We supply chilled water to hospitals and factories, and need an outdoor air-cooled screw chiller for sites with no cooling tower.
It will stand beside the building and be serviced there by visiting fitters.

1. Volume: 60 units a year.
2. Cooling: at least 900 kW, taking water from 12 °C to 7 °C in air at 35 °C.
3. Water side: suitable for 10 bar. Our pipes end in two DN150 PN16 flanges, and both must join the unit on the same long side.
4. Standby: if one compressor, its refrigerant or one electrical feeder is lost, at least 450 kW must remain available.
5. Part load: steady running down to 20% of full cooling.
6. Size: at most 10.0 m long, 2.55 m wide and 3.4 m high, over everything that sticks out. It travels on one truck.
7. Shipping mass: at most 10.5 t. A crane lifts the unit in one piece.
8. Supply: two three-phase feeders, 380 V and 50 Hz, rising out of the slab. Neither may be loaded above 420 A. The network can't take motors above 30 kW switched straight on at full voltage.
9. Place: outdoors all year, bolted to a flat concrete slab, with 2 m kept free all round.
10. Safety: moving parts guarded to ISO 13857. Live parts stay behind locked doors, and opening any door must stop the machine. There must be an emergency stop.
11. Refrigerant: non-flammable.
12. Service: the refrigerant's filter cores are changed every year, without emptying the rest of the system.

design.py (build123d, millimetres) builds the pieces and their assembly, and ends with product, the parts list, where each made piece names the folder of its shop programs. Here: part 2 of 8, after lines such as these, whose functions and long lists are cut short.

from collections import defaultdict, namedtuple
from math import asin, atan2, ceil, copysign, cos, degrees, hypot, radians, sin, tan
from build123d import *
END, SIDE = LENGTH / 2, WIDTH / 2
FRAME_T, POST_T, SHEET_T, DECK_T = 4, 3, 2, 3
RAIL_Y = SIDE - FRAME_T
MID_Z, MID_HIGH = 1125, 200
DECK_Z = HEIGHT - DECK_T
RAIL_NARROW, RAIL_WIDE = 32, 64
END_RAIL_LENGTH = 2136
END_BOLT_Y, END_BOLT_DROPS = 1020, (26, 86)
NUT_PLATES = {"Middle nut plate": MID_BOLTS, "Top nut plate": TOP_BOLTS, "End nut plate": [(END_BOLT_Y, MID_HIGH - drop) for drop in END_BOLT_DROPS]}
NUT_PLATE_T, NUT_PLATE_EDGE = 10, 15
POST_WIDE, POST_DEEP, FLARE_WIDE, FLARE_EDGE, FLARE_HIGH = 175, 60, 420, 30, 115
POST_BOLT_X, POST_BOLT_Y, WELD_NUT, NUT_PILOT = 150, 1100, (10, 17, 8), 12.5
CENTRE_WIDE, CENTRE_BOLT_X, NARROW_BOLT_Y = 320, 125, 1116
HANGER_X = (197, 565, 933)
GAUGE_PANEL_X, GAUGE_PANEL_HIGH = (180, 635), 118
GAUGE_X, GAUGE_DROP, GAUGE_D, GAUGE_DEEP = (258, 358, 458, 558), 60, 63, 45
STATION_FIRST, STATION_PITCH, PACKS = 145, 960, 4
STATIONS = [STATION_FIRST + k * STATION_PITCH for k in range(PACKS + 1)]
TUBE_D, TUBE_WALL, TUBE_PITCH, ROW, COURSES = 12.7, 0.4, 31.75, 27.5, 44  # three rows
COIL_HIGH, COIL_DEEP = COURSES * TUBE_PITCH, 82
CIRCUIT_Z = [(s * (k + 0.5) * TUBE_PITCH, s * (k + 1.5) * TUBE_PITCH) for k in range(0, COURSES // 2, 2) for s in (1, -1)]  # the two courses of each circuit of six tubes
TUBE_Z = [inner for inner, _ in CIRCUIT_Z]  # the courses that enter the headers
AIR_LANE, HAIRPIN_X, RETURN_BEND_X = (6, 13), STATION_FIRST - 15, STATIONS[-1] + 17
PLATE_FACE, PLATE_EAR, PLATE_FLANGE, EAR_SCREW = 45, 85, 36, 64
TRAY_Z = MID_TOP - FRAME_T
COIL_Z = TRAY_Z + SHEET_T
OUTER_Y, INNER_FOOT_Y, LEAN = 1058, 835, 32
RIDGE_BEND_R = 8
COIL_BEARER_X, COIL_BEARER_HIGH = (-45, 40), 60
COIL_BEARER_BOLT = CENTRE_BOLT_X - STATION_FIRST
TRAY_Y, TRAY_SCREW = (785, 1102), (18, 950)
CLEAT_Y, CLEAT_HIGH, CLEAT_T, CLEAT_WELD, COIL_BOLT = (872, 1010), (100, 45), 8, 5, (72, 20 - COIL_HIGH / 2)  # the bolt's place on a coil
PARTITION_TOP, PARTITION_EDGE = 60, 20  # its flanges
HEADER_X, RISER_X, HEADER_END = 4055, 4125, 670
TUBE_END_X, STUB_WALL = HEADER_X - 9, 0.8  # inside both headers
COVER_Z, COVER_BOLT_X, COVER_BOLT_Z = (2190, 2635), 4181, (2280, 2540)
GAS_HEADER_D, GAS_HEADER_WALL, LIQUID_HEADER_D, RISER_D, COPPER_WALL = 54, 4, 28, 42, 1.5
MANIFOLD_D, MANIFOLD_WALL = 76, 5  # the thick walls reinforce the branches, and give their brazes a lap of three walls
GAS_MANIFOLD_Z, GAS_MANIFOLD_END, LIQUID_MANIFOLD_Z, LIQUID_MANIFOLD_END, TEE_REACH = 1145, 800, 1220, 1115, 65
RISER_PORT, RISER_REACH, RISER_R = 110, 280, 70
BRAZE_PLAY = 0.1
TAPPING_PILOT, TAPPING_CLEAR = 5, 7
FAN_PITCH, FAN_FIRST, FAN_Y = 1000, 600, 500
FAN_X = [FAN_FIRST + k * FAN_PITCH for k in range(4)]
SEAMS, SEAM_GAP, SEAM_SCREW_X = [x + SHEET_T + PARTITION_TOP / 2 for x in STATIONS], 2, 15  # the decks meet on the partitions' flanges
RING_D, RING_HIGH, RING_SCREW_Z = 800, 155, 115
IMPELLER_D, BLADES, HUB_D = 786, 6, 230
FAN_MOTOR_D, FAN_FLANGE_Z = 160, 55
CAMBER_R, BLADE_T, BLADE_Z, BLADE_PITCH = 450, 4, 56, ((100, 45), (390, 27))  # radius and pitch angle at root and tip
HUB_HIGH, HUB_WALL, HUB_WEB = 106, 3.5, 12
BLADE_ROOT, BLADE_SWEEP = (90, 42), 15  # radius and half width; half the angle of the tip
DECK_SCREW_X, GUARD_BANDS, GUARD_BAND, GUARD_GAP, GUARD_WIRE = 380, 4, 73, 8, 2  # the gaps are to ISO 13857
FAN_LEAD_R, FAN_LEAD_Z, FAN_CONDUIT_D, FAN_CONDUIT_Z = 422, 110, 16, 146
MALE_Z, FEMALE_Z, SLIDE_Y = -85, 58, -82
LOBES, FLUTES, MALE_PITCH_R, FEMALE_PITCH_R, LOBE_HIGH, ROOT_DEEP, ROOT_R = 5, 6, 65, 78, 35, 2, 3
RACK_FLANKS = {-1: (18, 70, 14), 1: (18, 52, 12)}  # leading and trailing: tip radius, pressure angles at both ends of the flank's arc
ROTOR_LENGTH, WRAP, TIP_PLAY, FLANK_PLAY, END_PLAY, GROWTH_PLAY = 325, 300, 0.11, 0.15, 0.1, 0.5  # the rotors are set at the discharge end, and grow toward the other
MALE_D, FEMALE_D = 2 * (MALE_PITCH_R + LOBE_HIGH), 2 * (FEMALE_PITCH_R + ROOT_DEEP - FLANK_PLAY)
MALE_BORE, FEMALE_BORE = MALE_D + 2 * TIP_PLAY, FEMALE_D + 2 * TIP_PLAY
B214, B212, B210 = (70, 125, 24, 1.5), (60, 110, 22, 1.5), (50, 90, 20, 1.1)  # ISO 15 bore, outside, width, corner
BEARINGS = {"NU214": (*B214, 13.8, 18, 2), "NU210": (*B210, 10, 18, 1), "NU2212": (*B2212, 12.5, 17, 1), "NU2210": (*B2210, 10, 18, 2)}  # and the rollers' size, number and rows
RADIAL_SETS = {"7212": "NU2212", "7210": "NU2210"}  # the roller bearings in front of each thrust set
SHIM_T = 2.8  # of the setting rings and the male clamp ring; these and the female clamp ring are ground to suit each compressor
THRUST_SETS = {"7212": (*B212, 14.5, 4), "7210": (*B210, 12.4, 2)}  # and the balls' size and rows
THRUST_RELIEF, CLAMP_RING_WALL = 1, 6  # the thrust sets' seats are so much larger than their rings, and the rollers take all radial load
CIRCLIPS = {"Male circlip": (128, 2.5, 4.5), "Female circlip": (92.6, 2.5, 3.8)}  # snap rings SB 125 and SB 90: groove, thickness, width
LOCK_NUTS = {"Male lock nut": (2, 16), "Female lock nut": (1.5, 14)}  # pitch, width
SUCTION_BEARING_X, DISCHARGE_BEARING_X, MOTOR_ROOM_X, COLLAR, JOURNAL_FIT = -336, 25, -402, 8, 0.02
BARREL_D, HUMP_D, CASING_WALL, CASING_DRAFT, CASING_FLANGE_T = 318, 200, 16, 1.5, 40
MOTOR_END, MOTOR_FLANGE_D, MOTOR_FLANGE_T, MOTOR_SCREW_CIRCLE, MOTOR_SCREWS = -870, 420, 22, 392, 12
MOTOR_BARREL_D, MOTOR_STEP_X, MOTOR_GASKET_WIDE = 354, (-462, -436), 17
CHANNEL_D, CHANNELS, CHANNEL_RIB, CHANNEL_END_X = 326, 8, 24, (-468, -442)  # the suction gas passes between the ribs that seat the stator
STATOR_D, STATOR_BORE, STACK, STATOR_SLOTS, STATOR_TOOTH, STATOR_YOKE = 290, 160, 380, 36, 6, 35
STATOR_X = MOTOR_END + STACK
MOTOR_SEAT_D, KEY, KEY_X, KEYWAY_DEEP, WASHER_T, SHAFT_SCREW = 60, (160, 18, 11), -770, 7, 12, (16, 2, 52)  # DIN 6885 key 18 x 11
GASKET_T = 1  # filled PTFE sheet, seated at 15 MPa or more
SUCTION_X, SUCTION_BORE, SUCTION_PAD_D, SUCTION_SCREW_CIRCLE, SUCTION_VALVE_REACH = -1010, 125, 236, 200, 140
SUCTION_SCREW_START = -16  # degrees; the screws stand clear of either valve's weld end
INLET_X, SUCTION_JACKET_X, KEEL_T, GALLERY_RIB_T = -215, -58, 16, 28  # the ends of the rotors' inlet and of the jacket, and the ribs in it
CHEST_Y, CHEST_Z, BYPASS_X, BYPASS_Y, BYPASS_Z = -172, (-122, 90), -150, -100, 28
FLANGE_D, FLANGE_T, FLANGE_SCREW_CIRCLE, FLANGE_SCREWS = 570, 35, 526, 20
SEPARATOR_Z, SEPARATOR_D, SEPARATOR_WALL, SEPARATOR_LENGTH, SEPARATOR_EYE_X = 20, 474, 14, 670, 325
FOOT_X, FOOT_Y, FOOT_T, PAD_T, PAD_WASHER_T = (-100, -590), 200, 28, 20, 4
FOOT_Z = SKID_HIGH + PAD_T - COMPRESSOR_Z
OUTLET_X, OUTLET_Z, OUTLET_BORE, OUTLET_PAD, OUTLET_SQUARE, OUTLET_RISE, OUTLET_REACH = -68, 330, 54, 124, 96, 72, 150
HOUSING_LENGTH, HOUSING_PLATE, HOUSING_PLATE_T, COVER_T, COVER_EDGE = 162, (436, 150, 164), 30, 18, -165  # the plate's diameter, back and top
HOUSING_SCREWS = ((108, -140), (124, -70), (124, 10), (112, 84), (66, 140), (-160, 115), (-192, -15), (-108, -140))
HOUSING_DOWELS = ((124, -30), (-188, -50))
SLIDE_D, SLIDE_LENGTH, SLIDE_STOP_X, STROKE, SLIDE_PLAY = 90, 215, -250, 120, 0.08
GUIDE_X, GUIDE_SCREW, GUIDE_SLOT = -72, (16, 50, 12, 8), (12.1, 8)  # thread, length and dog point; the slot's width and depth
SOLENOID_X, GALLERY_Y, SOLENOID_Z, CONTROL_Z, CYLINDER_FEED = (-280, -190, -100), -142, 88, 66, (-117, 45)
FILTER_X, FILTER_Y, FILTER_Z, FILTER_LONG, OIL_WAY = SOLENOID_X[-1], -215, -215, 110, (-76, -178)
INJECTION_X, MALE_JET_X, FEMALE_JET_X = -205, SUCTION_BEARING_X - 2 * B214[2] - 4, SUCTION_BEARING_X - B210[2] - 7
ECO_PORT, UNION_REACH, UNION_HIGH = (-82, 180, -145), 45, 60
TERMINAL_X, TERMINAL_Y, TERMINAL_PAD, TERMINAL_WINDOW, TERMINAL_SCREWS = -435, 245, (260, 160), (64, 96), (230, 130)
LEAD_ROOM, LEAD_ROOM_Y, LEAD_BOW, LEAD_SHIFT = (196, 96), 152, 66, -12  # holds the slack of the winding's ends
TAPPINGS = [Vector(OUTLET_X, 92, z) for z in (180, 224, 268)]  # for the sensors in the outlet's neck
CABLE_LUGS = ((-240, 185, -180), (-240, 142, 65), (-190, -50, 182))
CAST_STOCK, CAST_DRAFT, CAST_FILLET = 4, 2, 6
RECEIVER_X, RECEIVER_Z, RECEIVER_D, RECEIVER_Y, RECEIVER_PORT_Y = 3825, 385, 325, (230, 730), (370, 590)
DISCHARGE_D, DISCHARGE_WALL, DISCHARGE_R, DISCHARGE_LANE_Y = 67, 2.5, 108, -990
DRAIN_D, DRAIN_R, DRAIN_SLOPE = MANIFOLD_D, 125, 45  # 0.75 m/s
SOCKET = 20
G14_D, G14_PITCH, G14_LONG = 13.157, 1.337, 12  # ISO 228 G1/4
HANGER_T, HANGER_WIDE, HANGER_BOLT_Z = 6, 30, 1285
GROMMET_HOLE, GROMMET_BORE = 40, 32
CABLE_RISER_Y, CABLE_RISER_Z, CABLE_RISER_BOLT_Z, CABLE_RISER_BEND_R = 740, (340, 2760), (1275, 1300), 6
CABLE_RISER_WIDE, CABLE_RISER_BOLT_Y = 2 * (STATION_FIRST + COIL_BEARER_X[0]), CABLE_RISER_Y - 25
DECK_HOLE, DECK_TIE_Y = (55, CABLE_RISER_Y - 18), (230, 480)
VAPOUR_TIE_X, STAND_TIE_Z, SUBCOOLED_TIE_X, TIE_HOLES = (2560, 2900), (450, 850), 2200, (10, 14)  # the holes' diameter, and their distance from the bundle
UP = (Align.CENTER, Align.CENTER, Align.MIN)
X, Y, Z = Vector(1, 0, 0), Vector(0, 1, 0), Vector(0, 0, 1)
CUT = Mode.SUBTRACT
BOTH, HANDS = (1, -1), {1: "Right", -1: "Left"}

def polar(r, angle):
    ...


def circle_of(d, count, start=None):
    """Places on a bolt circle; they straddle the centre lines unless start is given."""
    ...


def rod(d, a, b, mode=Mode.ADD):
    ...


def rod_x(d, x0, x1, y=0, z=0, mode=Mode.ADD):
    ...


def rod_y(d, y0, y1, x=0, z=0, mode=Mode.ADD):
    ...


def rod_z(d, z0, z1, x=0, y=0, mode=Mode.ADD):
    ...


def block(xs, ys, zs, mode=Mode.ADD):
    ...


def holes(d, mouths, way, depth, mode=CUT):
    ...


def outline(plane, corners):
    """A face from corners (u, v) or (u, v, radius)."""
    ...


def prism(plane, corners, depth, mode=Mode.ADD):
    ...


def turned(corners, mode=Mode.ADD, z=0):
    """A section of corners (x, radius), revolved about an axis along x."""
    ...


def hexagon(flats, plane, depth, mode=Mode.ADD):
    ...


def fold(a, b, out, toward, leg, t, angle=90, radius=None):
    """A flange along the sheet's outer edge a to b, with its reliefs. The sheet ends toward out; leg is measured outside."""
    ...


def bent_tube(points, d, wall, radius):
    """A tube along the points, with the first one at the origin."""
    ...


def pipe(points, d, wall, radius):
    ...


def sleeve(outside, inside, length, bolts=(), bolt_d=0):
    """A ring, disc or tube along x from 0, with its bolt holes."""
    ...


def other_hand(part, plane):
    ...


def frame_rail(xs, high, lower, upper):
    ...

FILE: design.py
def make_end_rail():
    with BuildPart() as rail:
        frame_rail((-END_RAIL_LENGTH / 2, END_RAIL_LENGTH / 2), MID_HIGH, RAIL_NARROW, RAIL_NARROW)
        holes(11, [(s * END_BOLT_Y, 0, MID_HIGH - drop) for s in BOTH for drop in END_BOLT_DROPS], Y, FRAME_T)
    return rail.part


def nut_plate_middle(name):
    return [(min(places) + max(places)) / 2 for places in zip(*NUT_PLATES[name])]


def nut_plate(name):
    """Welded behind a rail's end, and tapped for the corner post's bolts."""
    x, z = nut_plate_middle(name)
    bolts = [(u - x, v - z) for u, v in NUT_PLATES[name]]
    with BuildPart() as plate:
        with BuildSketch(Plane.XZ):
            RectangleRounded(*[2 * (max(places) + NUT_PLATE_EDGE) for places in zip(*bolts)], 5)
            with Locations(*bolts):
                Circle(5, mode=CUT)
        extrude(amount=-NUT_PLATE_T)
    return plate.part


def make_coil_bearer():
    half = RAIL_Y - 2 * FRAME_T - 1
    with BuildPart() as bearer:
        block(COIL_BEARER_X, (-half, half), (-FRAME_T, 0))
        for x, out in zip(COIL_BEARER_X, (-X, X)):
            fold((x, -half, 0), (x, half, 0), out, -Z, COIL_BEARER_HIGH, FRAME_T)
        holes(NUT_PILOT, [(COIL_BEARER_BOLT, s * NARROW_BOLT_Y, 0) for s in BOTH], -Z, FRAME_T)
        holes(6, [(TRAY_SCREW[0], s * TRAY_SCREW[1], 0) for s in BOTH], -Z, FRAME_T)
        holes(6, [(COIL_BEARER_X[0], s * CABLE_RISER_BOLT_Y, z - TRAY_Z) for s in BOTH for z in CABLE_RISER_BOLT_Z], X, FRAME_T)
        holes(10, [(COIL_BEARER_X[0], s * DISCHARGE_LANE_Y, HANGER_BOLT_Z - TRAY_Z) for s in BOTH], X, COIL_BEARER_X[1] - COIL_BEARER_X[0])
    return bearer.part


def make_coil_cleat():
    """Welded upright on the first and the last bearer; a leaning and an upright coil are bolted to it."""
    with BuildPart() as cleat:
        prism(Plane.YZ.offset(-CLEAT_T), [(CLEAT_Y[0], 0), (CLEAT_Y[1], 0), (CLEAT_Y[1], CLEAT_HIGH[1], 5), (CLEAT_Y[0] + 30, CLEAT_HIGH[0], 10), (CLEAT_Y[0], CLEAT_HIGH[0], 5)], CLEAT_T)
        holes(8, [on_coil(k, *COIL_BOLT) - Z * TRAY_Z for k in (0, 3)], -X, CLEAT_T)
    return cleat.part


def make_gauge_panel():
    wide = GAUGE_PANEL_X[1] - GAUGE_PANEL_X[0]
    with BuildPart() as panel:
        block((0, wide), (0, SHEET_T), (-GAUGE_PANEL_HIGH, 0))
        fold((0, 0, 0), (wide, 0, 0), Z, Y, POST_DEEP, SHEET_T)
        holes(GAUGE_D + 0.2, [(x - GAUGE_PANEL_X[0], 0, -GAUGE_DROP) for x in GAUGE_X], Y, SHEET_T)
        holes(11, [(x - GAUGE_PANEL_X[0], RAIL_Y - POST_BOLT_Y, 0) for x in HANGER_X[:2]], -Z, SHEET_T)
    return panel.part


def make_pressure_gauge():
    with BuildPart() as gauge:
        rod_y(GAUGE_D + 15, -8, 0)
        chamfer(gauge.faces().sort_by(Axis.Y)[0].edges(), 3)
        rod_y(GAUGE_D - 3, -8, -4, mode=CUT)
        prism(Plane.XZ.offset(4), [(4, -1), (1, -4), (-18, 18)], 1.5)  # hand
        rod_y(GAUGE_D, 0, 22)
        rod_y(13, 22, GAUGE_DEEP)  # G1/4 stem
    return gauge.part


# Condenser; a coil's origin is the middle of its section, with the air leaving toward +y


def coil_places():
    """Place, and whether its z points up (1) or down (-1), of the two leaning and the two upright coils."""
    lean_y = INNER_FOOT_Y - COIL_HIGH / 2 * sin(radians(LEAN))
    lean_z = COIL_Z + PLATE_FACE * sin(radians(LEAN)) + COIL_HIGH / 2 * cos(radians(LEAN))
    return [(Pos(0, lean_y, lean_z) * Rot(LEAN, 0, 0), 1), (Pos(0, -lean_y, lean_z) * Rot(180 - LEAN, 0, 0), -1),
            (Pos(0, -OUTER_Y, COIL_Z + COIL_HIGH / 2), 1), (Pos(0, OUTER_Y, COIL_Z + COIL_HIGH / 2) * Rot(180, 0, 0), -1)]


def on_coil(k, y, z):
    """A point of coil k, with z counted upward."""
    place, up = coil_places()[k]
    return (place * Pos(0, y, up * z)).position


def tube_places():
    return [(row * ROW, z) for courses in CIRCUIT_Z for z in courses for row in (1, 0, -1)]


def tube_section(places, wall=0, mode=Mode.ADD):
    # In the bought coil block the tubes are drawn eight-sided
    with Locations(*places):
        RegularPolygon(TUBE_D / 2, 8, rotation=22.5, mode=mode)
        if wall:
            RegularPolygon(TUBE_D / 2 - wall, 8, rotation=22.5, mode=CUT)


def make_fin_pack(bays=1):
    # Collared fins of 0.115 at 2.1 pitch, as one block from plate to plate with its air lanes between the tube courses
    long = bays * STATION_PITCH - SHEET_T
    with BuildPart() as bay:
        with BuildSketch(Plane.YZ):
            Rectangle(COIL_DEEP, COIL_HIGH)
            tube_section(tube_places(), mode=CUT)
        extrude(amount=long)
        with Locations(*[(long / 2, 0, k * TUBE_PITCH - COIL_HIGH / 2) for k in range(1, COURSES)]):
            for deep, high in zip((COIL_DEEP, 2 * ROW + TUBE_D), AIR_LANE):
                Box(long - 8, deep, high, mode=CUT)
    with BuildPart() as pack:
        with Locations(*[(x + SHEET_T, 0, 0) for x in STATIONS[:-1:bays]]):
            add(bay.part)
    return pack.part


def make_tube_plates(bays=1):
    """The last one's flange faces the headers."""
    with BuildPart() as plate:
        block((0, SHEET_T), (-PLATE_FACE, PLATE_EAR), (-COIL_HIGH / 2, COIL_HIGH / 2))
        fold((SHEET_T, -PLATE_FACE, -COIL_HIGH / 2), (SHEET_T, -PLATE_FACE, COIL_HIGH / 2), -Y, -X, PLATE_FLANGE, SHEET_T)
        holes(TAPPING_PILOT, [(0, EAR_SCREW, 0)], X, SHEET_T)
        holes(9, [(0, COIL_BOLT[0], s * COIL_BOLT[1]) for s in BOTH], X, SHEET_T)
        with BuildSketch(Plane.YZ):
            tube_section(tube_places())
        extrude(amount=SHEET_T, mode=CUT)
    with BuildPart() as plates:
        with Locations(*[Pos(x, 0, 0) for x in STATIONS[:-1:bays]], Pos(STATIONS[-1] + SHEET_T, 0, 0) * Rot(0, 180, 0)):
            add(plate.part)
    return plates.part


def coil_bend(span, way, leg=0):
    """A half turn of coil tube that bulges toward +x (1) or -x (-1), with its two legs along z = -span / 2 and span / 2; it is drawn mitred."""
    r, corner = span / 2, span / 4
    with BuildPart() as bend:
        with BuildLine() as path:
            Polyline((leg, 0, -r), (way * corner, 0, -r), (way * r, 0, -corner), (way * r, 0, corner), (way * corner, 0, r), (leg, 0, r))
        with BuildSketch(Plane.YZ.offset(leg)) as section:
            tube_section([(0, -r)], TUBE_WALL)
        sweep(section.sketch, path.wire(), transition=Transition.RIGHT)
    return bend.part


def across(x, a, b):
    """The place of a bend from the tube at a to the tube at b."""
    a, b = Vector(x, *a), Vector(x, *b)
    return Plane((a + b) / 2, x_dir=X, z_dir=b - a).location


def make_hairpin_set():
    """Three hairpins for each circuit, as they are expanded into the fins."""
    # Return bends link them against the air's flow, and two stubs lead each circuit into the headers; their sockets are left out
    with BuildPart() as tubes:
        with Locations(*[across(HAIRPIN_X, (row * ROW, inner), (row * ROW, outer)) for row in (1, 0, -1) for inner, outer in CIRCUIT_Z]):
            add(coil_bend(TUBE_PITCH, -1, RETURN_BEND_X - HAIRPIN_X))
        with Locations(*[across(RETURN_BEND_X, (ROW, outer), (0, outer)) for _, outer in CIRCUIT_Z]):
            add(coil_bend(ROW, 1))
        with Locations(*[across(RETURN_BEND_X, (0, inner), (-ROW, outer)) for inner, outer in CIRCUIT_Z]):
            add(coil_bend(hypot(ROW, TUBE_PITCH), 1))
        with Locations(*[(RETURN_BEND_X, s * ROW, z) for s in BOTH for z in TUBE_Z]):
            add(sleeve(TUBE_D, TUBE_D - 2 * STUB_WALL, TUBE_END_X - RETURN_BEND_X))
    return tubes.part


def make_right_gas_header():
    with BuildPart() as header:
        rod_z(GAS_HEADER_D, -HEADER_END, HEADER_END)
        rod_z(GAS_HEADER_D - 2 * GAS_HEADER_WALL, -HEADER_END, HEADER_END, mode=CUT)
        holes(TUBE_D + BRAZE_PLAY, [(0, 0, z) for z in TUBE_Z], -X, GAS_HEADER_D)
        holes(RISER_D + BRAZE_PLAY, [(0, 0, RISER_PORT)], (RISER_X - HEADER_X, RISER_REACH, 0), GAS_HEADER_D)
    return header.part


def make_left_gas_header():
    return other_hand(make_right_gas_header(), Plane.XY)


def liquid_header_route(k):
    top, knee = on_coil(k, -ROW, HEADER_END), on_coil(k, -ROW, -HEADER_END - 25)
    return [top, knee, Vector(0, knee.Y, LIQUID_MANIFOLD_Z + 24)]


def liquid_header(k):
    route = liquid_header_route(k)
    with BuildPart() as header:
        if k < 2:
            bent_tube(route, LIQUID_HEADER_D, COPPER_WALL, 2 * LIQUID_HEADER_D)
        else:
            rod_z(LIQUID_HEADER_D, 0, route[2].Z - route[0].Z)
            rod_z(LIQUID_HEADER_D - 2 * COPPER_WALL, 0, route[2].Z - route[0].Z, mode=CUT)
        holes(TUBE_D + BRAZE_PLAY, [on_coil(k, -ROW, z) - route[0] for z in TUBE_Z], -X, LIQUID_HEADER_D)
    return header.part


def make_rear_liquid_header():
    return liquid_header(0)


def make_front_liquid_header():
    return other_hand(make_rear_liquid_header(), Plane.XZ)


def make_outer_liquid_header():
    return liquid_header(2)


def riser_route(k):
    port, knee = on_coil(k, ROW, RISER_PORT) + X * HEADER_X, on_coil(k, ROW + RISER_REACH, RISER_PORT) + X * RISER_X
    return [Vector(RISER_X, knee.Y, GAS_MANIFOLD_Z + 22), knee, port + (knee - port).normalized() * 9]


def flat_riser_route(k):
    foot, knee, port = riser_route(k)
    return [(0, 0, foot.Z), (0, 0, knee.Z), (hypot(port.X - foot.X, port.Y - foot.Y), 0, port.Z)]


def riser(k):
    return pipe(flat_riser_route(k), RISER_D, COPPER_WALL, RISER_R)


def make_inner_riser():
    return riser(0)


def make_outer_riser():
    return riser(2)


def manifold_tube(ends, ports, port_d):
    rod_y(MANIFOLD_D, *ends)
    rod_y(MANIFOLD_D - 2 * MANIFOLD_WALL, *ends, mode=CUT)
    holes(port_d + BRAZE_PLAY, [(0, y, 0) for y in ports if ends[0] < y < ends[1]], Z, MANIFOLD_D)


def make_gas_manifold():
    """The discharge pipe is brazed into its -y end."""
    with BuildPart() as manifold:
        manifold_tube((-GAS_MANIFOLD_END, GAS_MANIFOLD_END), [riser_route(k)[0].Y for k in range(4)], RISER_D)
        holes(DISCHARGE_D + BRAZE_PLAY, [(0, -GAS_MANIFOLD_END, 0)], Y, SOCKET + 5)
    return manifold.part


def liquid_manifold_ends(side):
    """In front of (-1) or behind (1) the drain's tee."""
    return sorted((RECEIVER_PORT_Y[1] + side * (TEE_REACH - SOCKET), side * LIQUID_MANIFOLD_END))


def make_liquid_manifold(side):
    with BuildPart() as manifold:
        manifold_tube(liquid_manifold_ends(side), [liquid_header_route(k)[2].Y for k in range(4)], LIQUID_HEADER_D)
    return manifold.part


def make_drain_tee():
    """Its run along y, its branch toward -z."""
    with BuildPart() as tee:
        mouths = (Y * TEE_REACH, -Y * TEE_REACH, -Z * TEE_REACH)
        rod_y(MANIFOLD_D + 8, -TEE_REACH, TEE_REACH)
        rod_z(DRAIN_D + 7, -TEE_REACH, 0)
        rod_y(MANIFOLD_D - 2 * MANIFOLD_WALL + 4, -TEE_REACH, TEE_REACH, mode=CUT)
        rod_z(DRAIN_D - 8, -TEE_REACH, 0, mode=CUT)
        for mouth in mouths:
            holes(MANIFOLD_D + BRAZE_PLAY, [mouth], -mouth, SOCKET)
    return tee.part


def end_plug(bore, t):
    """Brazed into a tube's end, which lies on z = 0."""
    with BuildPart() as plug:
        rod_z(bore - BRAZE_PLAY, -t, 0)
    return plug.part


def make_header_cover():
    """Shields the upper end of an upright coil's headers; the riser and the small tubes lie open under it."""
    with BuildPart() as cover:
        block((STATIONS[-1] + 8 - END, -2 * FRAME_T), (0, SHEET_T), (0, COVER_Z[1] - COVER_Z[0]))
        holes(TAPPING_CLEAR, [(COVER_BOLT_X - END, 0, z - COVER_Z[0]) for z in COVER_BOLT_Z], Y, SHEET_T)
    return cover.part


def make_coil_tray():
    half, wide = PACKS * STATION_PITCH / 2, TRAY_Y[1] - TRAY_Y[0]
    ends = (-half - PLATE_FLANGE, half + PLATE_FLANGE)
    with BuildPart() as tray:
        block(ends, (0, wide), (0, SHEET_T))
        fold((ends[0], 0, 0), (ends[1], 0, 0), -Y, Z, 16, SHEET_T)  # stop for the leaning coil's foot
        holes(TAPPING_CLEAR, [(k * STATION_PITCH + s * TRAY_SCREW[0], TRAY_SCREW[1] - TRAY_Y[0], 0) for k in (-1, 0, 1) for s in BOTH], Z, SHEET_T)
        with BuildSketch():  # the cleats pass through it
            with Locations(*[(s * half, sum(CLEAT_Y) / 2 - TRAY_Y[0]) for s in BOTH]):
                RectangleRounded(2 * (CLEAT_T + CLEAT_WELD), CLEAT_Y[1] - CLEAT_Y[0] + 2 * CLEAT_WELD, CLEAT_WELD)
        extrude(amount=SHEET_T, mode=CUT)
    return tray.part


def make_ridge():
    edge, long = on_coil(0, -PLATE_FACE, COIL_HIGH / 2).Y, PACKS * STATION_PITCH + SHEET_T
    with BuildPart() as ridge:
        block((0, long + SHEET_T * 2), (-edge, edge), (0, SHEET_T))
        for s in BOTH:
            fold((0, s * edge, 0), (long + SHEET_T * 2, s * edge, 0), Y * s, Z, 2 * PLATE_FACE, SHEET_T, LEAN, RIDGE_BEND_R)
        holes(TAPPING_PILOT, [(x - STATION_FIRST + SHEET_T - TRAY_SCREW[0], 0, 0) for x in STATIONS[1::3]], Z, SHEET_T)
    return ridge.part


def make_partition():
    """Closes both plenums between two fan pairs, ties the four coils together, and is the cross beam under the decks' seam."""
    gap, top = COIL_DEEP / 2 + 4, DECK_Z - COIL_Z
    wide, shoulder, seat = OUTER_Y - gap, on_coil(0, gap, COIL_HIGH / 2 + 3), on_coil(0, -PLATE_FACE, COIL_HIGH / 2)
    heel, ridge = shoulder.Y + (shoulder.Z - COIL_Z) * tan(radians(LEAN)), seat.Z + SHEET_T - COIL_Z
    half = [(seat.Y - 3, ridge), (shoulder.Y, shoulder.Z - COIL_Z), (heel, 0), (wide, 0), (wide, top)]
    with BuildPart() as plate:
        prism(Plane.YZ, half + [(-y, z) for y, z in reversed(half)], SHEET_T)
        fold((0, -wide, top), (0, wide, top), Z, X, PARTITION_TOP, SHEET_T)
        holes(TAPPING_PILOT, [(PARTITION_TOP / 2 + s * SEAM_SCREW_X, y, top) for s in BOTH for y in (-FAN_Y, 0, FAN_Y)], -Z, SHEET_T)
        fold((SHEET_T, -40, ridge), (SHEET_T, 40, ridge), -Z, -X, 36, SHEET_T)
        holes(TAPPING_CLEAR, [(-SHEET_T - TRAY_SCREW[0], 0, ridge)], Z, SHEET_T)
        for s in BOTH:
            fold((0, s * (heel + 20), 0), (0, s * wide, 0), -Z, X, 30, SHEET_T)
            fold((0, s * wide, 40), (0, s * wide, top - 40), Y * s, X, PARTITION_EDGE, SHEET_T)
        holes(TAPPING_CLEAR, [(TRAY_SCREW[0] - SHEET_T, s * TRAY_SCREW[1], 0) for s in BOTH], Z, SHEET_T)
        for d, place in ((TAPPING_CLEAR, (EAR_SCREW, 0)), (9, COIL_BOLT)):
            holes(d, [on_coil(k, *place) - Z * COIL_Z for k in range(4)], X, SHEET_T)
    return plate.part


# Fans; the origin is the fan's axis on the deck


def seam_screws(k):
    """Those that hold deck k, counted from the middle, to the partition at each of its ends; the first and last partitions have one, beyond the tray's end."""
    return [place for end, way in ((k, 1), (k + 1, -1))
            for place in ([(SEAMS[end] + way * SEAM_SCREW_X, s * FAN_Y) for s in BOTH] if 0 < end < PACKS else [(SEAMS[end] - way * SEAM_SCREW_X, 0)])]


def fan_deck(k):
    """It lies on both top rails and on two partitions."""
    inner, outer = SEAMS[k] + SEAM_GAP / 2 if k else FRAME_T, SEAMS[k + 1] - SEAM_GAP / 2 if k < PACKS - 1 else END - FRAME_T
    with BuildPart() as deck:
        block((inner - FAN_X[k], outer - FAN_X[k]), (-RAIL_Y, RAIL_Y), (-DECK_T, 0))
        chamfer(deck.edges().filter_by(Axis.Z), FRAME_T)
        holes(RING_D - 2 * SHEET_T, [(0, s * FAN_Y, 0) for s in BOTH], -Z, DECK_T)
        holes(TAPPING_CLEAR, [(u * DECK_SCREW_X, v * NARROW_BOLT_Y, 0) for u in BOTH for v in BOTH], -Z, DECK_T)
        holes(TAPPING_CLEAR, [(x - FAN_X[k], y, 0) for x, y in seam_screws(k)], -Z, DECK_T)
    return deck.part


def make_middle_deck():
    return fan_deck(1)


def make_outer_deck():
    return fan_deck(2)


def make_end_deck():
    return fan_deck(3)


def make_centre_deck(s):
    """With the tie holes and the hole for its half's fan cables."""
    x = DECK_HOLE[0] - FAN_FIRST
    with BuildPart() as deck:
        add(fan_deck(0))
        holes(GROMMET_HOLE, [(x, s * DECK_HOLE[1], 0)], -Z, DECK_T)
        holes(TIE_HOLES[0], [(x + u * TIE_HOLES[1], s * y, 0) for u in BOTH for y in DECK_TIE_Y], -Z, DECK_T)
    return deck.part


def ring_notch():
    """Clears the motor's conduit; the ring's height runs along y."""
    with BuildSketch() as notch:
        SlotCenterPoint((0, RING_HIGH), (0, FAN_CONDUIT_Z), FAN_CONDUIT_D + 4)
    return notch.face()


def make_fan_ring():
    with BuildPart() as ring:
        rod_z(RING_D, 0, RING_HIGH)
        rod_z(RING_D - 2 * SHEET_T, 0, RING_HIGH, mode=CUT)
        extrude(Plane.YZ * ring_notch(), RING_D, dir=X, mode=CUT)
        for way in circle_of(2, 4):
            holes(TAPPING_PILOT, [(0, 0, RING_SCREW_Z)], way, RING_D)
    return ring.part


def make_fan_motor_and_guard():
    """The motor's fixed part, on the wire guard whose four arms carry it; the wires are square."""
    r, low = RING_D / 2, 72
    with BuildPart() as guard:
        rod_z(FAN_MOTOR_D + 20, 100, RING_HIGH)
        rod_z(FAN_MOTOR_D - 30, -10, 100)
        block((80, 150), (-45, 45), (110, RING_HIGH))  # terminal box
        rod_x(FAN_CONDUIT_D, 150, FAN_LEAD_R, z=FAN_CONDUIT_Z)  # keeps the lead from the blades
        hexagon(22, Plane((FAN_LEAD_R, 0, FAN_LEAD_Z)), RING_HIGH + 2 - FAN_LEAD_Z)
        with BuildSketch(Plane.XY.offset(RING_HIGH)):
            Circle(110)
            for angle in (45, 135):
                Rectangle(RING_D + 4, 24, rotation=angle)
        extrude(amount=7)
        for angle in (45, 135, 225, 315):
            foot = [(r, RING_HIGH + 7), (r + 3, RING_HIGH + 7), (r + 3, low + 3), (r + 28, low + 3), (r + 28, low), (r, low)]
            revolve(outline(Plane.XZ.rotated((0, 0, angle - 7)), foot), Axis.Z, 14)
            holes(TAPPING_CLEAR, [(*polar(r - 1, angle), RING_SCREW_Z)], polar(1, angle), 5)
        with BuildSketch(Plane.XY.offset(RING_HIGH + 2)):
            for ring in [r - 2 - GUARD_BAND * k for k in range(GUARD_BANDS)]:
                Circle(ring)
                Circle(ring - 5, mode=CUT)
            for ring in [r - 2 - GUARD_BAND * k for k in range(GUARD_BANDS)]:
                count = 4 * ceil(radians(90) * (ring - 5) / (GUARD_GAP + GUARD_WIRE))
                with PolarLocations(ring - 2.5 - GUARD_BAND / 2, count, 180 / count):
                    Rectangle(GUARD_BAND, GUARD_WIRE)
        extrude(amount=3)
    return guard.part


def blade_barrel(d, mode):
    """A blade is part of this skewed barrel, which gives it twist and a hollow upper face; the leading edge, toward +y, is the lower and flatter one."""
    root, tip = (Vector(r, 0, BLADE_Z) + (0, *polar(CAMBER_R, 90 - pitch)) for r, pitch in BLADE_PITCH)
    rod(d, root * 2 - tip, tip * 2 - root, mode)


def make_impeller():
    """The bought fan's turning part: the motor's outer rotor, balanced with its hub and blades."""
    (root, half), tip = BLADE_ROOT, IMPELLER_D / 2 / cos(radians(BLADE_SWEEP))
    with BuildPart() as blade:
        prism(Plane.XY, [(root, -half), polar(tip, -BLADE_SWEEP), polar(tip, BLADE_SWEEP), (root, half)], FAN_CONDUIT_Z - FAN_CONDUIT_D)
        blade_barrel(2 * CAMBER_R + BLADE_T, Mode.INTERSECT)
        blade_barrel(2 * CAMBER_R - BLADE_T, CUT)
    with BuildPart() as impeller:
        rod_z(HUB_D, 0, HUB_HIGH)
        with PolarLocations(0, BLADES, 30):
            add(blade.part)
        rod_z(IMPELLER_D, 0, RING_HIGH, mode=Mode.INTERSECT)
        for low, top in ((0, FAN_FLANGE_Z), (FAN_FLANGE_Z + HUB_WEB, HUB_HIGH)):
            rod_z(HUB_D - 2 * HUB_WALL, low, top, mode=CUT)
        rod_z(FAN_MOTOR_D, -30, 99.9)
        chamfer(impeller.faces().sort_by(Axis.Z)[0].edges(), 10)
        rod_z(FAN_MOTOR_D - 29.9, -10.1, 100, mode=CUT)
    return impeller.part


# Compressor

Drilling = namedtuple("Drilling", "d mouths way depth finish", defaults=["drilled"])  # the finish of a tapped hole is its pitch
ROTOR_BORES = ((MALE_BORE, 0, MALE_Z, ROTOR_LENGTH), (FEMALE_BORE, 0, FEMALE_Z, ROTOR_LENGTH), (SLIDE_D, SLIDE_Y, 0, -SLIDE_STOP_X))


def drill_all(table):
    add([Solid.make_cylinder(d / 2, depth, Plane(mouth, z_dir=way)) for d, mouths, way, depth, _ in table for mouth in mouths], mode=CUT)


def spot_face(d, seats, way, high=10):
    return Drilling(d, [Vector(seat) - way * high for seat in seats], way, high, "bored")


def on_face(x, places, z=0):
    return [(x, u, z + v) for u, v in places]


def lean(high):
    return abs(high) * tan(radians(CASING_DRAFT))

def boss(d, tip, out, long, mode=Mode.ADD):
    """A round of d at its tip, with draft."""
    with Locations(Plane(tip, z_dir=-out)):
        Cone(d / 2, d / 2 + lean(long), long, align=UP, mode=mode)


def tapered(plane, face, high, edge=0):
    """The face, laid on the plane and raised with draft; edge is the radius round its top."""
    with BuildPart() as raised:
        extrude(face if face.normal_at().Z > 0 else -face, high, taper=CASING_DRAFT)
        if edge:
            fillet(raised.faces().sort_by(Axis.Z)[-1].edges(), edge)
    add(plane * raised.part)


def pad(xs, zs, y, r, edge=0):
    """From the parting at y = 0 out to y, where it has these sizes."""
    with BuildSketch() as root:
        RectangleRounded(*(b - a + 2 * lean(y) for a, b in (xs, zs)), r + lean(y))
    tapered(Plane((sum(xs) / 2, 0, sum(zs) / 2), x_dir=X, z_dir=Y * y), root.face(), abs(y), edge)


def rib(plane, corners, t):
    """The plane's second axis points away from the parting; t is the thickness at the tip."""
    us, high = [corner[0] for corner in corners], max(corner[1] for corner in corners)
    with BuildPart() as web:
        prism(plane.offset(-t), corners, 2 * t)
        prism(Plane(plane.from_local_coords((min(us), 0, 0)), x_dir=plane.y_dir, z_dir=plane.x_dir),
              [(0, -t / 2 - lean(high)), (high, -t / 2), (high, t / 2), (0, t / 2 + lean(high))], max(us) - min(us), Mode.INTERSECT)
    add(web.part)


def round_corners(r):
    """Rounds every corner of the sketch that is being built."""
    for step in (-r, 2 * r, -r):
        offset(amount=step)


def motor_screws():
    return circle_of(MOTOR_SCREW_CIRCLE, MOTOR_SCREWS)


def flange_screws():
    return circle_of(FLANGE_SCREW_CIRCLE, FLANGE_SCREWS)


def suction_screws():
    return circle_of(SUCTION_SCREW_CIRCLE, 4, SUCTION_SCREW_START)


def outlet_screws():
    return [(u * OUTLET_SQUARE / 2, v * OUTLET_SQUARE / 2) for u in BOTH for v in BOTH]


def terminal_screws():
    """Five along each long side, and one in the middle of each short one."""
    return [(u * TERMINAL_SCREWS[0] / 4, v * TERMINAL_SCREWS[1] / 2) for u in range(-2, 3) for v in (-1, 0, 1) if v or abs(u) == 2]


def cable_lugs():
    """The tip of each, the way that it stands out, and the way that the cables pass it."""
    return zip(map(Vector, CABLE_LUGS), (Y, Y, Z), (Z, Z, -Y))


def blend(casting, r=5):
    """Fillets what was added last into the rest."""
    fillet(casting.edges(Select.NEW), r)


def lifting_eye(corners, t):
    with BuildPart() as eye:
        for s in BOTH:
            extrude(outline(Plane.XZ, corners), t / 2, dir=Y * s, taper=CAST_DRAFT)
    add(eye.part)


def casing_outside():
    """Parted on y = 0."""
    motor, rim, hump, half = MOTOR_END + MOTOR_FLANGE_T, FLANGE_D / 2, FEMALE_JET_X - 27, OUTLET_PAD / 2
    with BuildPart() as body:
        turned([(MOTOR_END - CAST_STOCK, 0), (MOTOR_END - CAST_STOCK, MOTOR_FLANGE_D / 2), (motor, MOTOR_FLANGE_D / 2, 2), (motor + 1, MOTOR_BARREL_D / 2, 5),
                (MOTOR_STEP_X[0], MOTOR_BARREL_D / 2, 20), (MOTOR_STEP_X[1], BARREL_D / 2, 15), (0, BARREL_D / 2), (0, 0)], z=MALE_Z)
        turned([(0, 0), (0, HUMP_D / 2), (hump, HUMP_D / 2, 30), (hump - 4, 0)], z=FEMALE_Z)
        blend(body)
        lifting_eye([(-330, 140), (-315, 235, 35), (-235, 235, 35), (-210, 140)], 20)
        blend(body)
        pad((MALE_JET_X - 32, -6), CHEST_Z, CHEST_Y, 32, 22)  # the chest of the bypass and the oil galleries
        blend(body, 4)
        loft([outline(Plane((OUTLET_X, 0, z)), [corner for s in BOTH for corner in ((s * half, -s * wide, r), (s * (half + lean(wide)), 0), (s * half, s * wide, r))])
              for z, wide, r in ((FEMALE_Z, HUMP_D / 2 - 4, 30), (OUTLET_Z - GASKET_T + CAST_STOCK, half, 14))], ruled=True)  # the outlet's neck
        blend(body)
        pad(*[(middle - size / 2, middle + size / 2) for middle, size in zip((TERMINAL_X, MALE_Z), TERMINAL_PAD)], TERMINAL_Y - GASKET_T + CAST_STOCK, 12)
        blend(body)
        turned([(CAST_STOCK, 0), (CAST_STOCK, rim), (-CASING_FLANGE_T, rim, CAST_FILLET), (-CASING_FLANGE_T - 10, 0)], z=SEPARATOR_Z)
        blend(body)
        for x in FOOT_X:
            with BuildPart():
                for s in BOTH:
                    rib(Plane((x, 0, 0), x_dir=Z, z_dir=-X * s), [(FOOT_Z + 10, 0), (FOOT_Z + 10, 165), (-170, 110), (-170, 0)], 18)
            blend(body)
            with BuildPart():
                for s in BOTH:
                    pad((x - 42, x + 42), (FOOT_Z - 1.6, FOOT_Z + FOOT_T + 3), s * (FOOT_Y + 35), 4)
            blend(body)
        for d, mouth in ((58, Vector(ECO_PORT)), *[(32, mouth) for mouth in TAPPINGS]):
            boss(d, mouth + Y * CAST_STOCK, Y, mouth.Y)
            blend(body, 4)
        for s in BOTH:
            rib(Plane((0, 0, FEMALE_Z), z_dir=Z * s, x_dir=X), [(-20, 0), (-20, 245), (-42, 245), (-125, 120), (-125, 0)], 14)
        pad((FILTER_X - 16, FILTER_X + 16), (FILTER_Z, MALE_Z), GALLERY_Y - 18, 12, 10)  # holds the oil riser
        boss(92, (FILTER_X, FILTER_Y - CAST_STOCK, FILTER_Z), -Y, CAST_STOCK - FILTER_Y)
        for (x, y, z), out, _ in cable_lugs():
            pad((x - 12, x + 12), (z - 9, z + 9) if out == Y else (FEMALE_Z, z), y - 9 * (out == Z), 4)
    return body.part


def rounds(circles, mode=Mode.ADD):
    for d, *centre in circles:
        with Locations(tuple(centre)):
            Circle(d / 2, mode=mode)


def slot(start, end, wide):
    way = Vector(end) - Vector(start)
    with Locations(Vector(start) + way / 2):
        SlotCenterToCenter(way.length, wide, degrees(atan2(way.Y, way.X)))


def gas_channels():
    """They run past the stator's end, and let the gas out round the winding's head."""
    start, (knee, end) = MOTOR_END - CAST_STOCK, CHANNEL_END_X
    with BuildPart() as channels:
        turned([(start, 0), (start, CHANNEL_D / 2), (knee, CHANNEL_D / 2, 12), (end, STATOR_D / 2 - CAST_STOCK - 2), (end, 0)], z=MALE_Z)
        with BuildSketch(Plane((start, 0, MALE_Z), x_dir=Y, z_dir=X)):
            with PolarLocations(STATOR_D / 2, CHANNELS, 180 / CHANNELS):
                Rectangle(CHANNEL_D / 4, CHANNEL_RIB)
        extrude(amount=end - start, mode=CUT)
    return channels.part


def casing_room():
    """Motor room, suction jacket, inlet, bypass and rough bores.."""
    barrel, end_wall, face = (STATOR_D - 12, 0, MALE_Z), -ROTOR_LENGTH - CASING_WALL, CAST_STOCK - ROTOR_LENGTH
    bosses, walls = [(B214[1] + 28, 0, MALE_Z), (B210[1] + 24, 0, FEMALE_Z)], [(MALE_D + 2 * CASING_WALL, 0, MALE_Z), (HUMP_D, 0, FEMALE_Z)]
    back, low = ((KEEL_T / 2, BARREL_D), (FOOT_Z, OUTLET_Z)), ((-BARREL_D, -KEEL_T / 2), (FOOT_Z, MALE_Z - GALLERY_RIB_T / 2))
    high, chest = (((CHEST_Y + CASING_WALL, y), (MALE_Z + GALLERY_RIB_T / 2, BYPASS_Z)) for y in (0, BYPASS_Y))
    inlet = [barrel, (HUMP_D - 28, 0, FEMALE_Z)]
    ducts = [  # from, to, the circles that it lies in, its quarter, and the metal left standing
        (MOTOR_ROOM_X, face, [barrel], back, bosses), (FEMALE_JET_X, face, inlet, back, bosses), (face, INLET_X, inlet, back, []), (INLET_X, SUCTION_JACKET_X, [barrel], back, walls),
        (MOTOR_ROOM_X, end_wall, [barrel], low, bosses), (end_wall, BYPASS_X - 10, [barrel], low, walls),
        (MOTOR_ROOM_X, end_wall, [barrel], high, bosses), (MOTOR_ROOM_X + 10, BYPASS_X, [(FLANGE_D, 0, 0)], chest, walls)]
    with BuildPart() as room:
        for start, end, within, (ys, zs), metal in ducts:
            with BuildSketch(Plane.YZ.offset(start)):
                rounds(within)
                with Locations((ys[0], zs[0])):
                    Rectangle(ys[1] - ys[0], zs[1] - zs[0], align=Align.MIN, mode=Mode.INTERSECT)
                rounds(metal, CUT)
                round_corners(8)
            extrude(amount=end - start)
        rod(20, (FEMALE_JET_X, GALLERY_Y, MALE_Z), (FEMALE_JET_X, 0, FEMALE_Z), CUT)  # carries a jet
        with BuildSketch(Plane.XZ):  # carries the economiser port
            slot((0, ECO_PORT[2]), ECO_PORT[::2], 48)
        extrude(amount=-BARREL_D, mode=CUT)
        for d, y, z, deep in (*ROTOR_BORES, (B214[1] - 10, 0, MALE_Z, 5 - MALE_JET_X), (B214[0], 0, MALE_Z, -STATOR_X), (B210[1] - 8, 0, FEMALE_Z, 7 - FEMALE_JET_X)):
            rod_x(d - 2 * CAST_STOCK, CAST_STOCK - deep, CAST_STOCK, y, z)
        rod_x(STATOR_D - 2 * CAST_STOCK, MOTOR_END - CAST_STOCK, MOTOR_ROOM_X, z=MALE_Z)
        add(gas_channels())
        with BuildSketch(Plane((TERMINAL_X, BARREL_D / 3, MALE_Z), x_dir=X, z_dir=Y)):
            RectangleRounded(*TERMINAL_WINDOW, 10)
        extrude(amount=LEAD_ROOM_Y - BARREL_D / 3)
        with BuildSketch(Plane((TERMINAL_X, LEAD_ROOM_Y, MALE_Z), x_dir=X, z_dir=Y)):
            RectangleRounded(*LEAD_ROOM, 10)
        extrude(amount=TERMINAL_Y - GASKET_T + CAST_STOCK - LEAD_ROOM_Y)
    return room.part


def casing_outlet():
    """From the top of the separator to the discharge valve.."""
    with BuildPart() as room:
        with BuildSketch(Plane((CAST_STOCK, 0, HOUSING_PLATE[2] + 32), x_dir=Y, z_dir=X)):
            RectangleRounded(88, 60, 18)
        extrude(amount=OUTLET_X - 44)
        fillet(room.faces().sort_by(Axis.X)[0].edges(), 10)
        rod_z(OUTLET_BORE, HOUSING_PLATE[2] + 32, OUTLET_Z - GASKET_T + CAST_STOCK, OUTLET_X)
    return room.part


def casing_faces():
    """The way that each milled face looks, where it lies, and the middle and size of its pad."""
    return [(X, (0, 0, SEPARATOR_Z), FLANGE_D + 10), (-X, (MOTOR_END, 0, MALE_Z), MOTOR_FLANGE_D + 10), (Z, (OUTLET_X, 0, OUTLET_Z - GASKET_T), OUTLET_PAD + 20),
            (Y, (TERMINAL_X, TERMINAL_Y - GASKET_T, MALE_Z), TERMINAL_PAD[0] + 10), (-Y, (FILTER_X, FILTER_Y, FILTER_Z), 100), (Y, ECO_PORT, 64),
            *[(Y, mouth, 42) for mouth in TAPPINGS], *[(-Z, (x, 0, FOOT_Z), 2 * FOOT_Y + 80) for x in FOOT_X]]


def nut_seats():
    """Milled into the feet from their ends: the spans in x, y and z."""
    return [((x - 60, x + 60), (s * (FOOT_Y - 20), s * (FOOT_Y + 40)), (FOOT_Z + FOOT_T, FOOT_Z + FOOT_T + 26)) for x in FOOT_X for s in BOTH]


def oil_jets():
    """The plug's place, the way in, and the jet's diameter and depth: the rotors' injection and both suction bearings."""
    gallery, slant = Vector(FEMALE_JET_X, GALLERY_Y, MALE_Z), Vector(0, -GALLERY_Y, FEMALE_Z - MALE_Z)
    return [(Vector(INJECTION_X, CHEST_Y + 3, MALE_Z), Y, 5, 62), (Vector(MALE_JET_X, CHEST_Y + 3, MALE_Z), Y, 3, 104), (gallery - slant.normalized() * 27, slant.normalized(), 3, 182)]


def guide_seat():
    return Vector(GUIDE_X, SLIDE_Y - SLIDE_D / 2 + GUIDE_SLOT[1] - 1 - GUIDE_SCREW[1], 0)


def casing_holes():
    solenoids, strainer = [(x, GALLERY_Y, SOLENOID_Z) for x in SOLENOID_X], [(FILTER_X, FILTER_Y, FILTER_Z)]
    male, female, feet = [(0, 0, MALE_Z)], [(0, 0, FEMALE_Z)], [(x, s * FOOT_Y, FOOT_Z) for x in FOOT_X for s in BOTH]
    to_filter = Vector(FILTER_X, FILTER_Y + FILTER_LONG + 22, FILTER_Z) - (0, *OIL_WAY)
    oil_mouth = Vector(0, *OIL_WAY) + to_filter.normalized() * 4
    return [
        # Rotor and slide bores, bearing seats and stator seat
        *[Drilling(d, [(0, y, z)], -X, deep, "bored") for d, y, z, deep in ROTOR_BORES],
        Drilling(B214[1], male, -X, 2 * B214[2] - SUCTION_BEARING_X, "bored"), Drilling(B214[1] - 10, male, -X, 5 - MALE_JET_X, "bored"), Drilling(B214[0], male, -X, 10 - MOTOR_ROOM_X, "bored"),
        Drilling(B210[1], female, -X, B210[2] - SUCTION_BEARING_X, "bored"), Drilling(B210[1] - 8, female, -X, 7 - FEMALE_JET_X, "bored"),
        Drilling(STATOR_D + 1, [(MOTOR_END, 0, MALE_Z)], X, 8, "bored"), Drilling(STATOR_D, [(MOTOR_END, 0, MALE_Z)], X, STACK, "bored"),
        # Filter, and the seats of the solenoids: the two at the left vent the cylinder to the bypass, the third feeds it from the riser
        Drilling(52, strainer, Y, 22, 2), Drilling(50, strainer, Y, FILTER_LONG, "bored"), Drilling(22, strainer, Y, FILTER_LONG + 32, "bored"),
        spot_face(34, solenoids, -Z), Drilling(20, solenoids, -Z, 17, 1.5), Drilling(18.5, solenoids, -Z, 28, "bored"), Drilling(15, solenoids, -Z, 42, "bored"),
        *[Drilling(d, [Vector(mouth) - Z * 42], -Z, SOLENOID_Z - 42 - z) for d, mouth, z in zip((6, 3, 10), solenoids, (BYPASS_Z - 6, BYPASS_Z - 6, FILTER_Z))],
        # Oil ways: sump to filter, the gallery and its jets, and the control gallery to the cylinder
        spot_face(16, [oil_mouth], to_filter.normalized()), Drilling(12, [oil_mouth], to_filter.normalized(), round(to_filter.length) - 4),
        Drilling(10, [(0, GALLERY_Y, MALE_Z)], -X, 3 - MALE_JET_X), Drilling(6, [(0, GALLERY_Y, CONTROL_Z)], -X, -SOLENOID_X[0]),
        *[cut for plug, way, d, deep in oil_jets() for cut in (spot_face(18, [plug], way, 25), Drilling(10, [plug], way, 13, 1), Drilling(d, [plug + way * 13], way, deep))],
        # Guide screw, economiser port and the sensors' tappings
        spot_face(32, [guide_seat()], Y), Drilling(GUIDE_SCREW[0], [guide_seat()], Y, GUIDE_SCREW[1] + 5, 2),
        Drilling(36, [ECO_PORT], -Y, 23, 2), Drilling(18, [ECO_PORT], -Y, 112),
        Drilling(G14_D, TAPPINGS, -Y, G14_LONG + 6, G14_PITCH), Drilling(8, TAPPINGS, -Y, 72),
        # Fastenings and eyes
        Drilling(16, on_face(0, flange_screws(), SEPARATOR_Z) + on_face(0, HOUSING_SCREWS), -X, 32, 2), Drilling(10, on_face(0, HOUSING_DOWELS), -X, 22, "reamed"),
        Drilling(12, on_face(MOTOR_END, motor_screws(), MALE_Z), X, MOTOR_FLANGE_T + 8, 1.75),
        Drilling(12, [(OUTLET_X + x, y, OUTLET_Z - GASKET_T) for x, y in outlet_screws()], -Z, 28, 1.75),
        Drilling(10, [(TERMINAL_X + x, TERMINAL_Y - GASKET_T, MALE_Z + z) for x, z in terminal_screws()], -Y, 25, 1.5),
        Drilling(18, feet, Z, FOOT_T + 6), Drilling(36, [(-275, -10, 198)], Y, 22, "bored"),
        *[Drilling(7, [tip - out * 7.5 - X * 15], (X * 10 - out).normalized(), 32) for tip, out, _ in cable_lugs()]]  # aslant, for the drill to pass the motor's flange


def circlip_grooves():
    """The height of each one's axis, and its section."""
    return [(z, [(SUCTION_BEARING_X + x, r) for x, r in ((0, d / 2 - 5), (0, d / 2), (t + 0.2, d / 2), (t + 0.2, d / 2 - 5))]) for z, (d, t, _) in zip((MALE_Z, FEMALE_Z), CIRCLIPS.values())]


def make_main_casing():
    with BuildPart() as casing:
        add(casing_outside())
        add([casing_room(), casing_outlet()], mode=CUT)
        extrude([Face.make_rect(size, size, Plane(middle, z_dir=out)) for out, middle, size in casing_faces()], 4 * CAST_STOCK, mode=CUT)
        for seat in nut_seats():
            block(*seat, CUT)
        drill_all(casing_holes())
        for z, section in circlip_grooves():
            turned(section, CUT, z)
    return casing.part


def rack_tooth(play):
    """Arcs of the rack that generates both rotors: points of (place, height, pressure angle)."""
    arcs = []
    for side, (tip, upper, lower) in RACK_FLANKS.items():
        rise = [1 - sin(radians(angle)) for angle in (upper, lower)]
        flank = (LOBE_HIGH + ROOT_DEEP - tip * rise[0] - ROOT_R * rise[1]) / (rise[1] - rise[0])
        end, half = Vector(0, LOBE_HIGH + play), []
        for r, a, b in ((tip, 90, upper), (flank, upper, lower), (-ROOT_R, lower, 90)):
            centre, angles = end - polar(r + play, a), [a + (b - a) * k / 8 for k in range(9)]
            points = [centre + polar(r + play, angle) for angle in angles]
            half.append([(side * point.X, point.Y, side * angle) for point, angle in zip(points, angles)][::side])
            end = points[-1]
        arcs += half[::side]
    return arcs


def screw_body(pitch_r, count, out, play):
    """The rack rolls on the pitch circle, and its tooth points out (1) or in (-1)."""
    def generated(place, high, angle):
        aside = high / tan(radians(angle))
        return Vector(pitch_r + out * high, aside * out).rotate(Axis.Z, out * degrees((place - aside) / pitch_r))

    tooth = [[generated(*point) for point in arc] for arc in rack_tooth(play)]
    with BuildSketch() as section:
        with BuildLine():
            for k in range(count):
                for arc in tooth:
                    Spline(*[point.rotate(Axis.Z, 360 * k / count) for point in arc])
                land = [tooth[n][n].rotate(Axis.Z, 360 * (k + out * (n + 1)) / count) for n in (-1, 0)]
                RadiusArc(*land, -out * land[0].length)
        make_face()
    start = Vector(GROWTH_PLAY - ROTOR_LENGTH, 0, 0)
    add(Solid.extrude_linear_with_rotation(Plane(start, x_dir=Z, z_dir=X) * section.face(), start, X * (ROTOR_LENGTH - GROWTH_PLAY - END_PLAY), out * WRAP * LOBES / count))


def bearing_stack(kind):
    """Where the discharge end's roller bearings end, and where the thrust set does."""
    rollers, balls = BEARINGS[RADIAL_SETS[kind]], THRUST_SETS[kind]
    x = DISCHARGE_BEARING_X + rollers[-1] * rollers[2]
    return x, x + balls[-1] * balls[2]


def spigot_x():
    """Where both spigots of the cover end."""
    return bearing_stack("7212")[1] + SHIM_T


def discharge_journal(kind, nut):
    """Collar, seat of the setting ring, the roller bearings and the thrust set, relief and thread, as corners (x, radius)."""
    bore, (pitch, nut_t) = THRUST_SETS[kind][0], LOCK_NUTS[nut]
    r, seat, collar, stack = bore / 2, (bore + JOURNAL_FIT) / 2, DISCHARGE_BEARING_X - SHIM_T, bearing_stack(kind)[1]
    end = stack + nut_t + 4
    return [(-END_PLAY, r + COLLAR / 2), (collar, r + COLLAR / 2), (collar, seat), (stack - 5, seat), (stack - 5, r - 0.75 * pitch), (stack - 1, r - 0.75 * pitch),
            (stack - 1, r), (end - pitch, r), (end, r - pitch)]


def setting_ring(kind):
    """Between the rotor's collar and its bearings: its thickness sets the gap at the discharge face."""
    bore = THRUST_SETS[kind][0]
    return sleeve(bore + COLLAR - 0.4, bore + 0.3, SHIM_T)


def clamp_ring(kind):
    """Between the outer rings and the cover's spigot: it is ground so that the cover nips them by 0.03."""
    outside = THRUST_SETS[kind][1]
    return sleeve(outside, outside - 2 * CLAMP_RING_WALL, spigot_x() - bearing_stack(kind)[1])


def suction_journal(bore, wide):
    seat, end = (bore + JOURNAL_FIT) / 2, SUCTION_BEARING_X - wide - 3
    return [(GROWTH_PLAY - ROTOR_LENGTH, (bore + COLLAR) / 2), (SUCTION_BEARING_X, (bore + COLLAR) / 2), (SUCTION_BEARING_X, seat), (end + 2, seat), (end, bore / 2 - 0.5)]


def male_journals():
    seat = (MOTOR_SEAT_D - 0.03) / 2
    return (suction_journal(B214[0], 2 * B214[2]) + [(STATOR_X, B214[0] / 2 - 0.5), (STATOR_X, seat), (MOTOR_END + 4, seat), (MOTOR_END + 2, seat - 2)], discharge_journal("7212", "Male lock nut"))


def female_journals():
    return suction_journal(B210[0], B210[2]), discharge_journal("7210", "Female lock nut")


def centre_hole(journal):
    """DIN 332 A 4 x 8.5, in the journal's end."""
    end = journal[-1][0]
    return [(end - copysign(deep, end), r) for deep, r in ((0, 4.25), (3.9, 2), (7.4, 2))]


def shaft(corners, mode=Mode.ADD):
    turned([(corners[0][0], 0), *corners, (corners[-1][0], 0)], mode)


def make_male_rotor():
    with BuildPart() as rotor:
        screw_body(MALE_PITCH_R, LOBES, 1, 0)
        for journal in male_journals():
            shaft(journal)
        with BuildSketch(Plane((KEY_X, 0, MOTOR_SEAT_D / 2 - KEYWAY_DEEP))):
            SlotOverall(*KEY[:2])
        extrude(amount=KEY[2], mode=CUT)
        holes(SHAFT_SCREW[0], [(MOTOR_END + 2, 0, 0)], X, SHAFT_SCREW[2])
        shaft(centre_hole(male_journals()[1]), CUT)
    return rotor.part


def make_female_rotor():
    with BuildPart() as rotor:
        screw_body(FEMALE_PITCH_R, FLUTES, -1, FLANK_PLAY)
        for journal in female_journals():
            shaft(journal)
            shaft(centre_hole(journal), CUT)
    return rotor.part
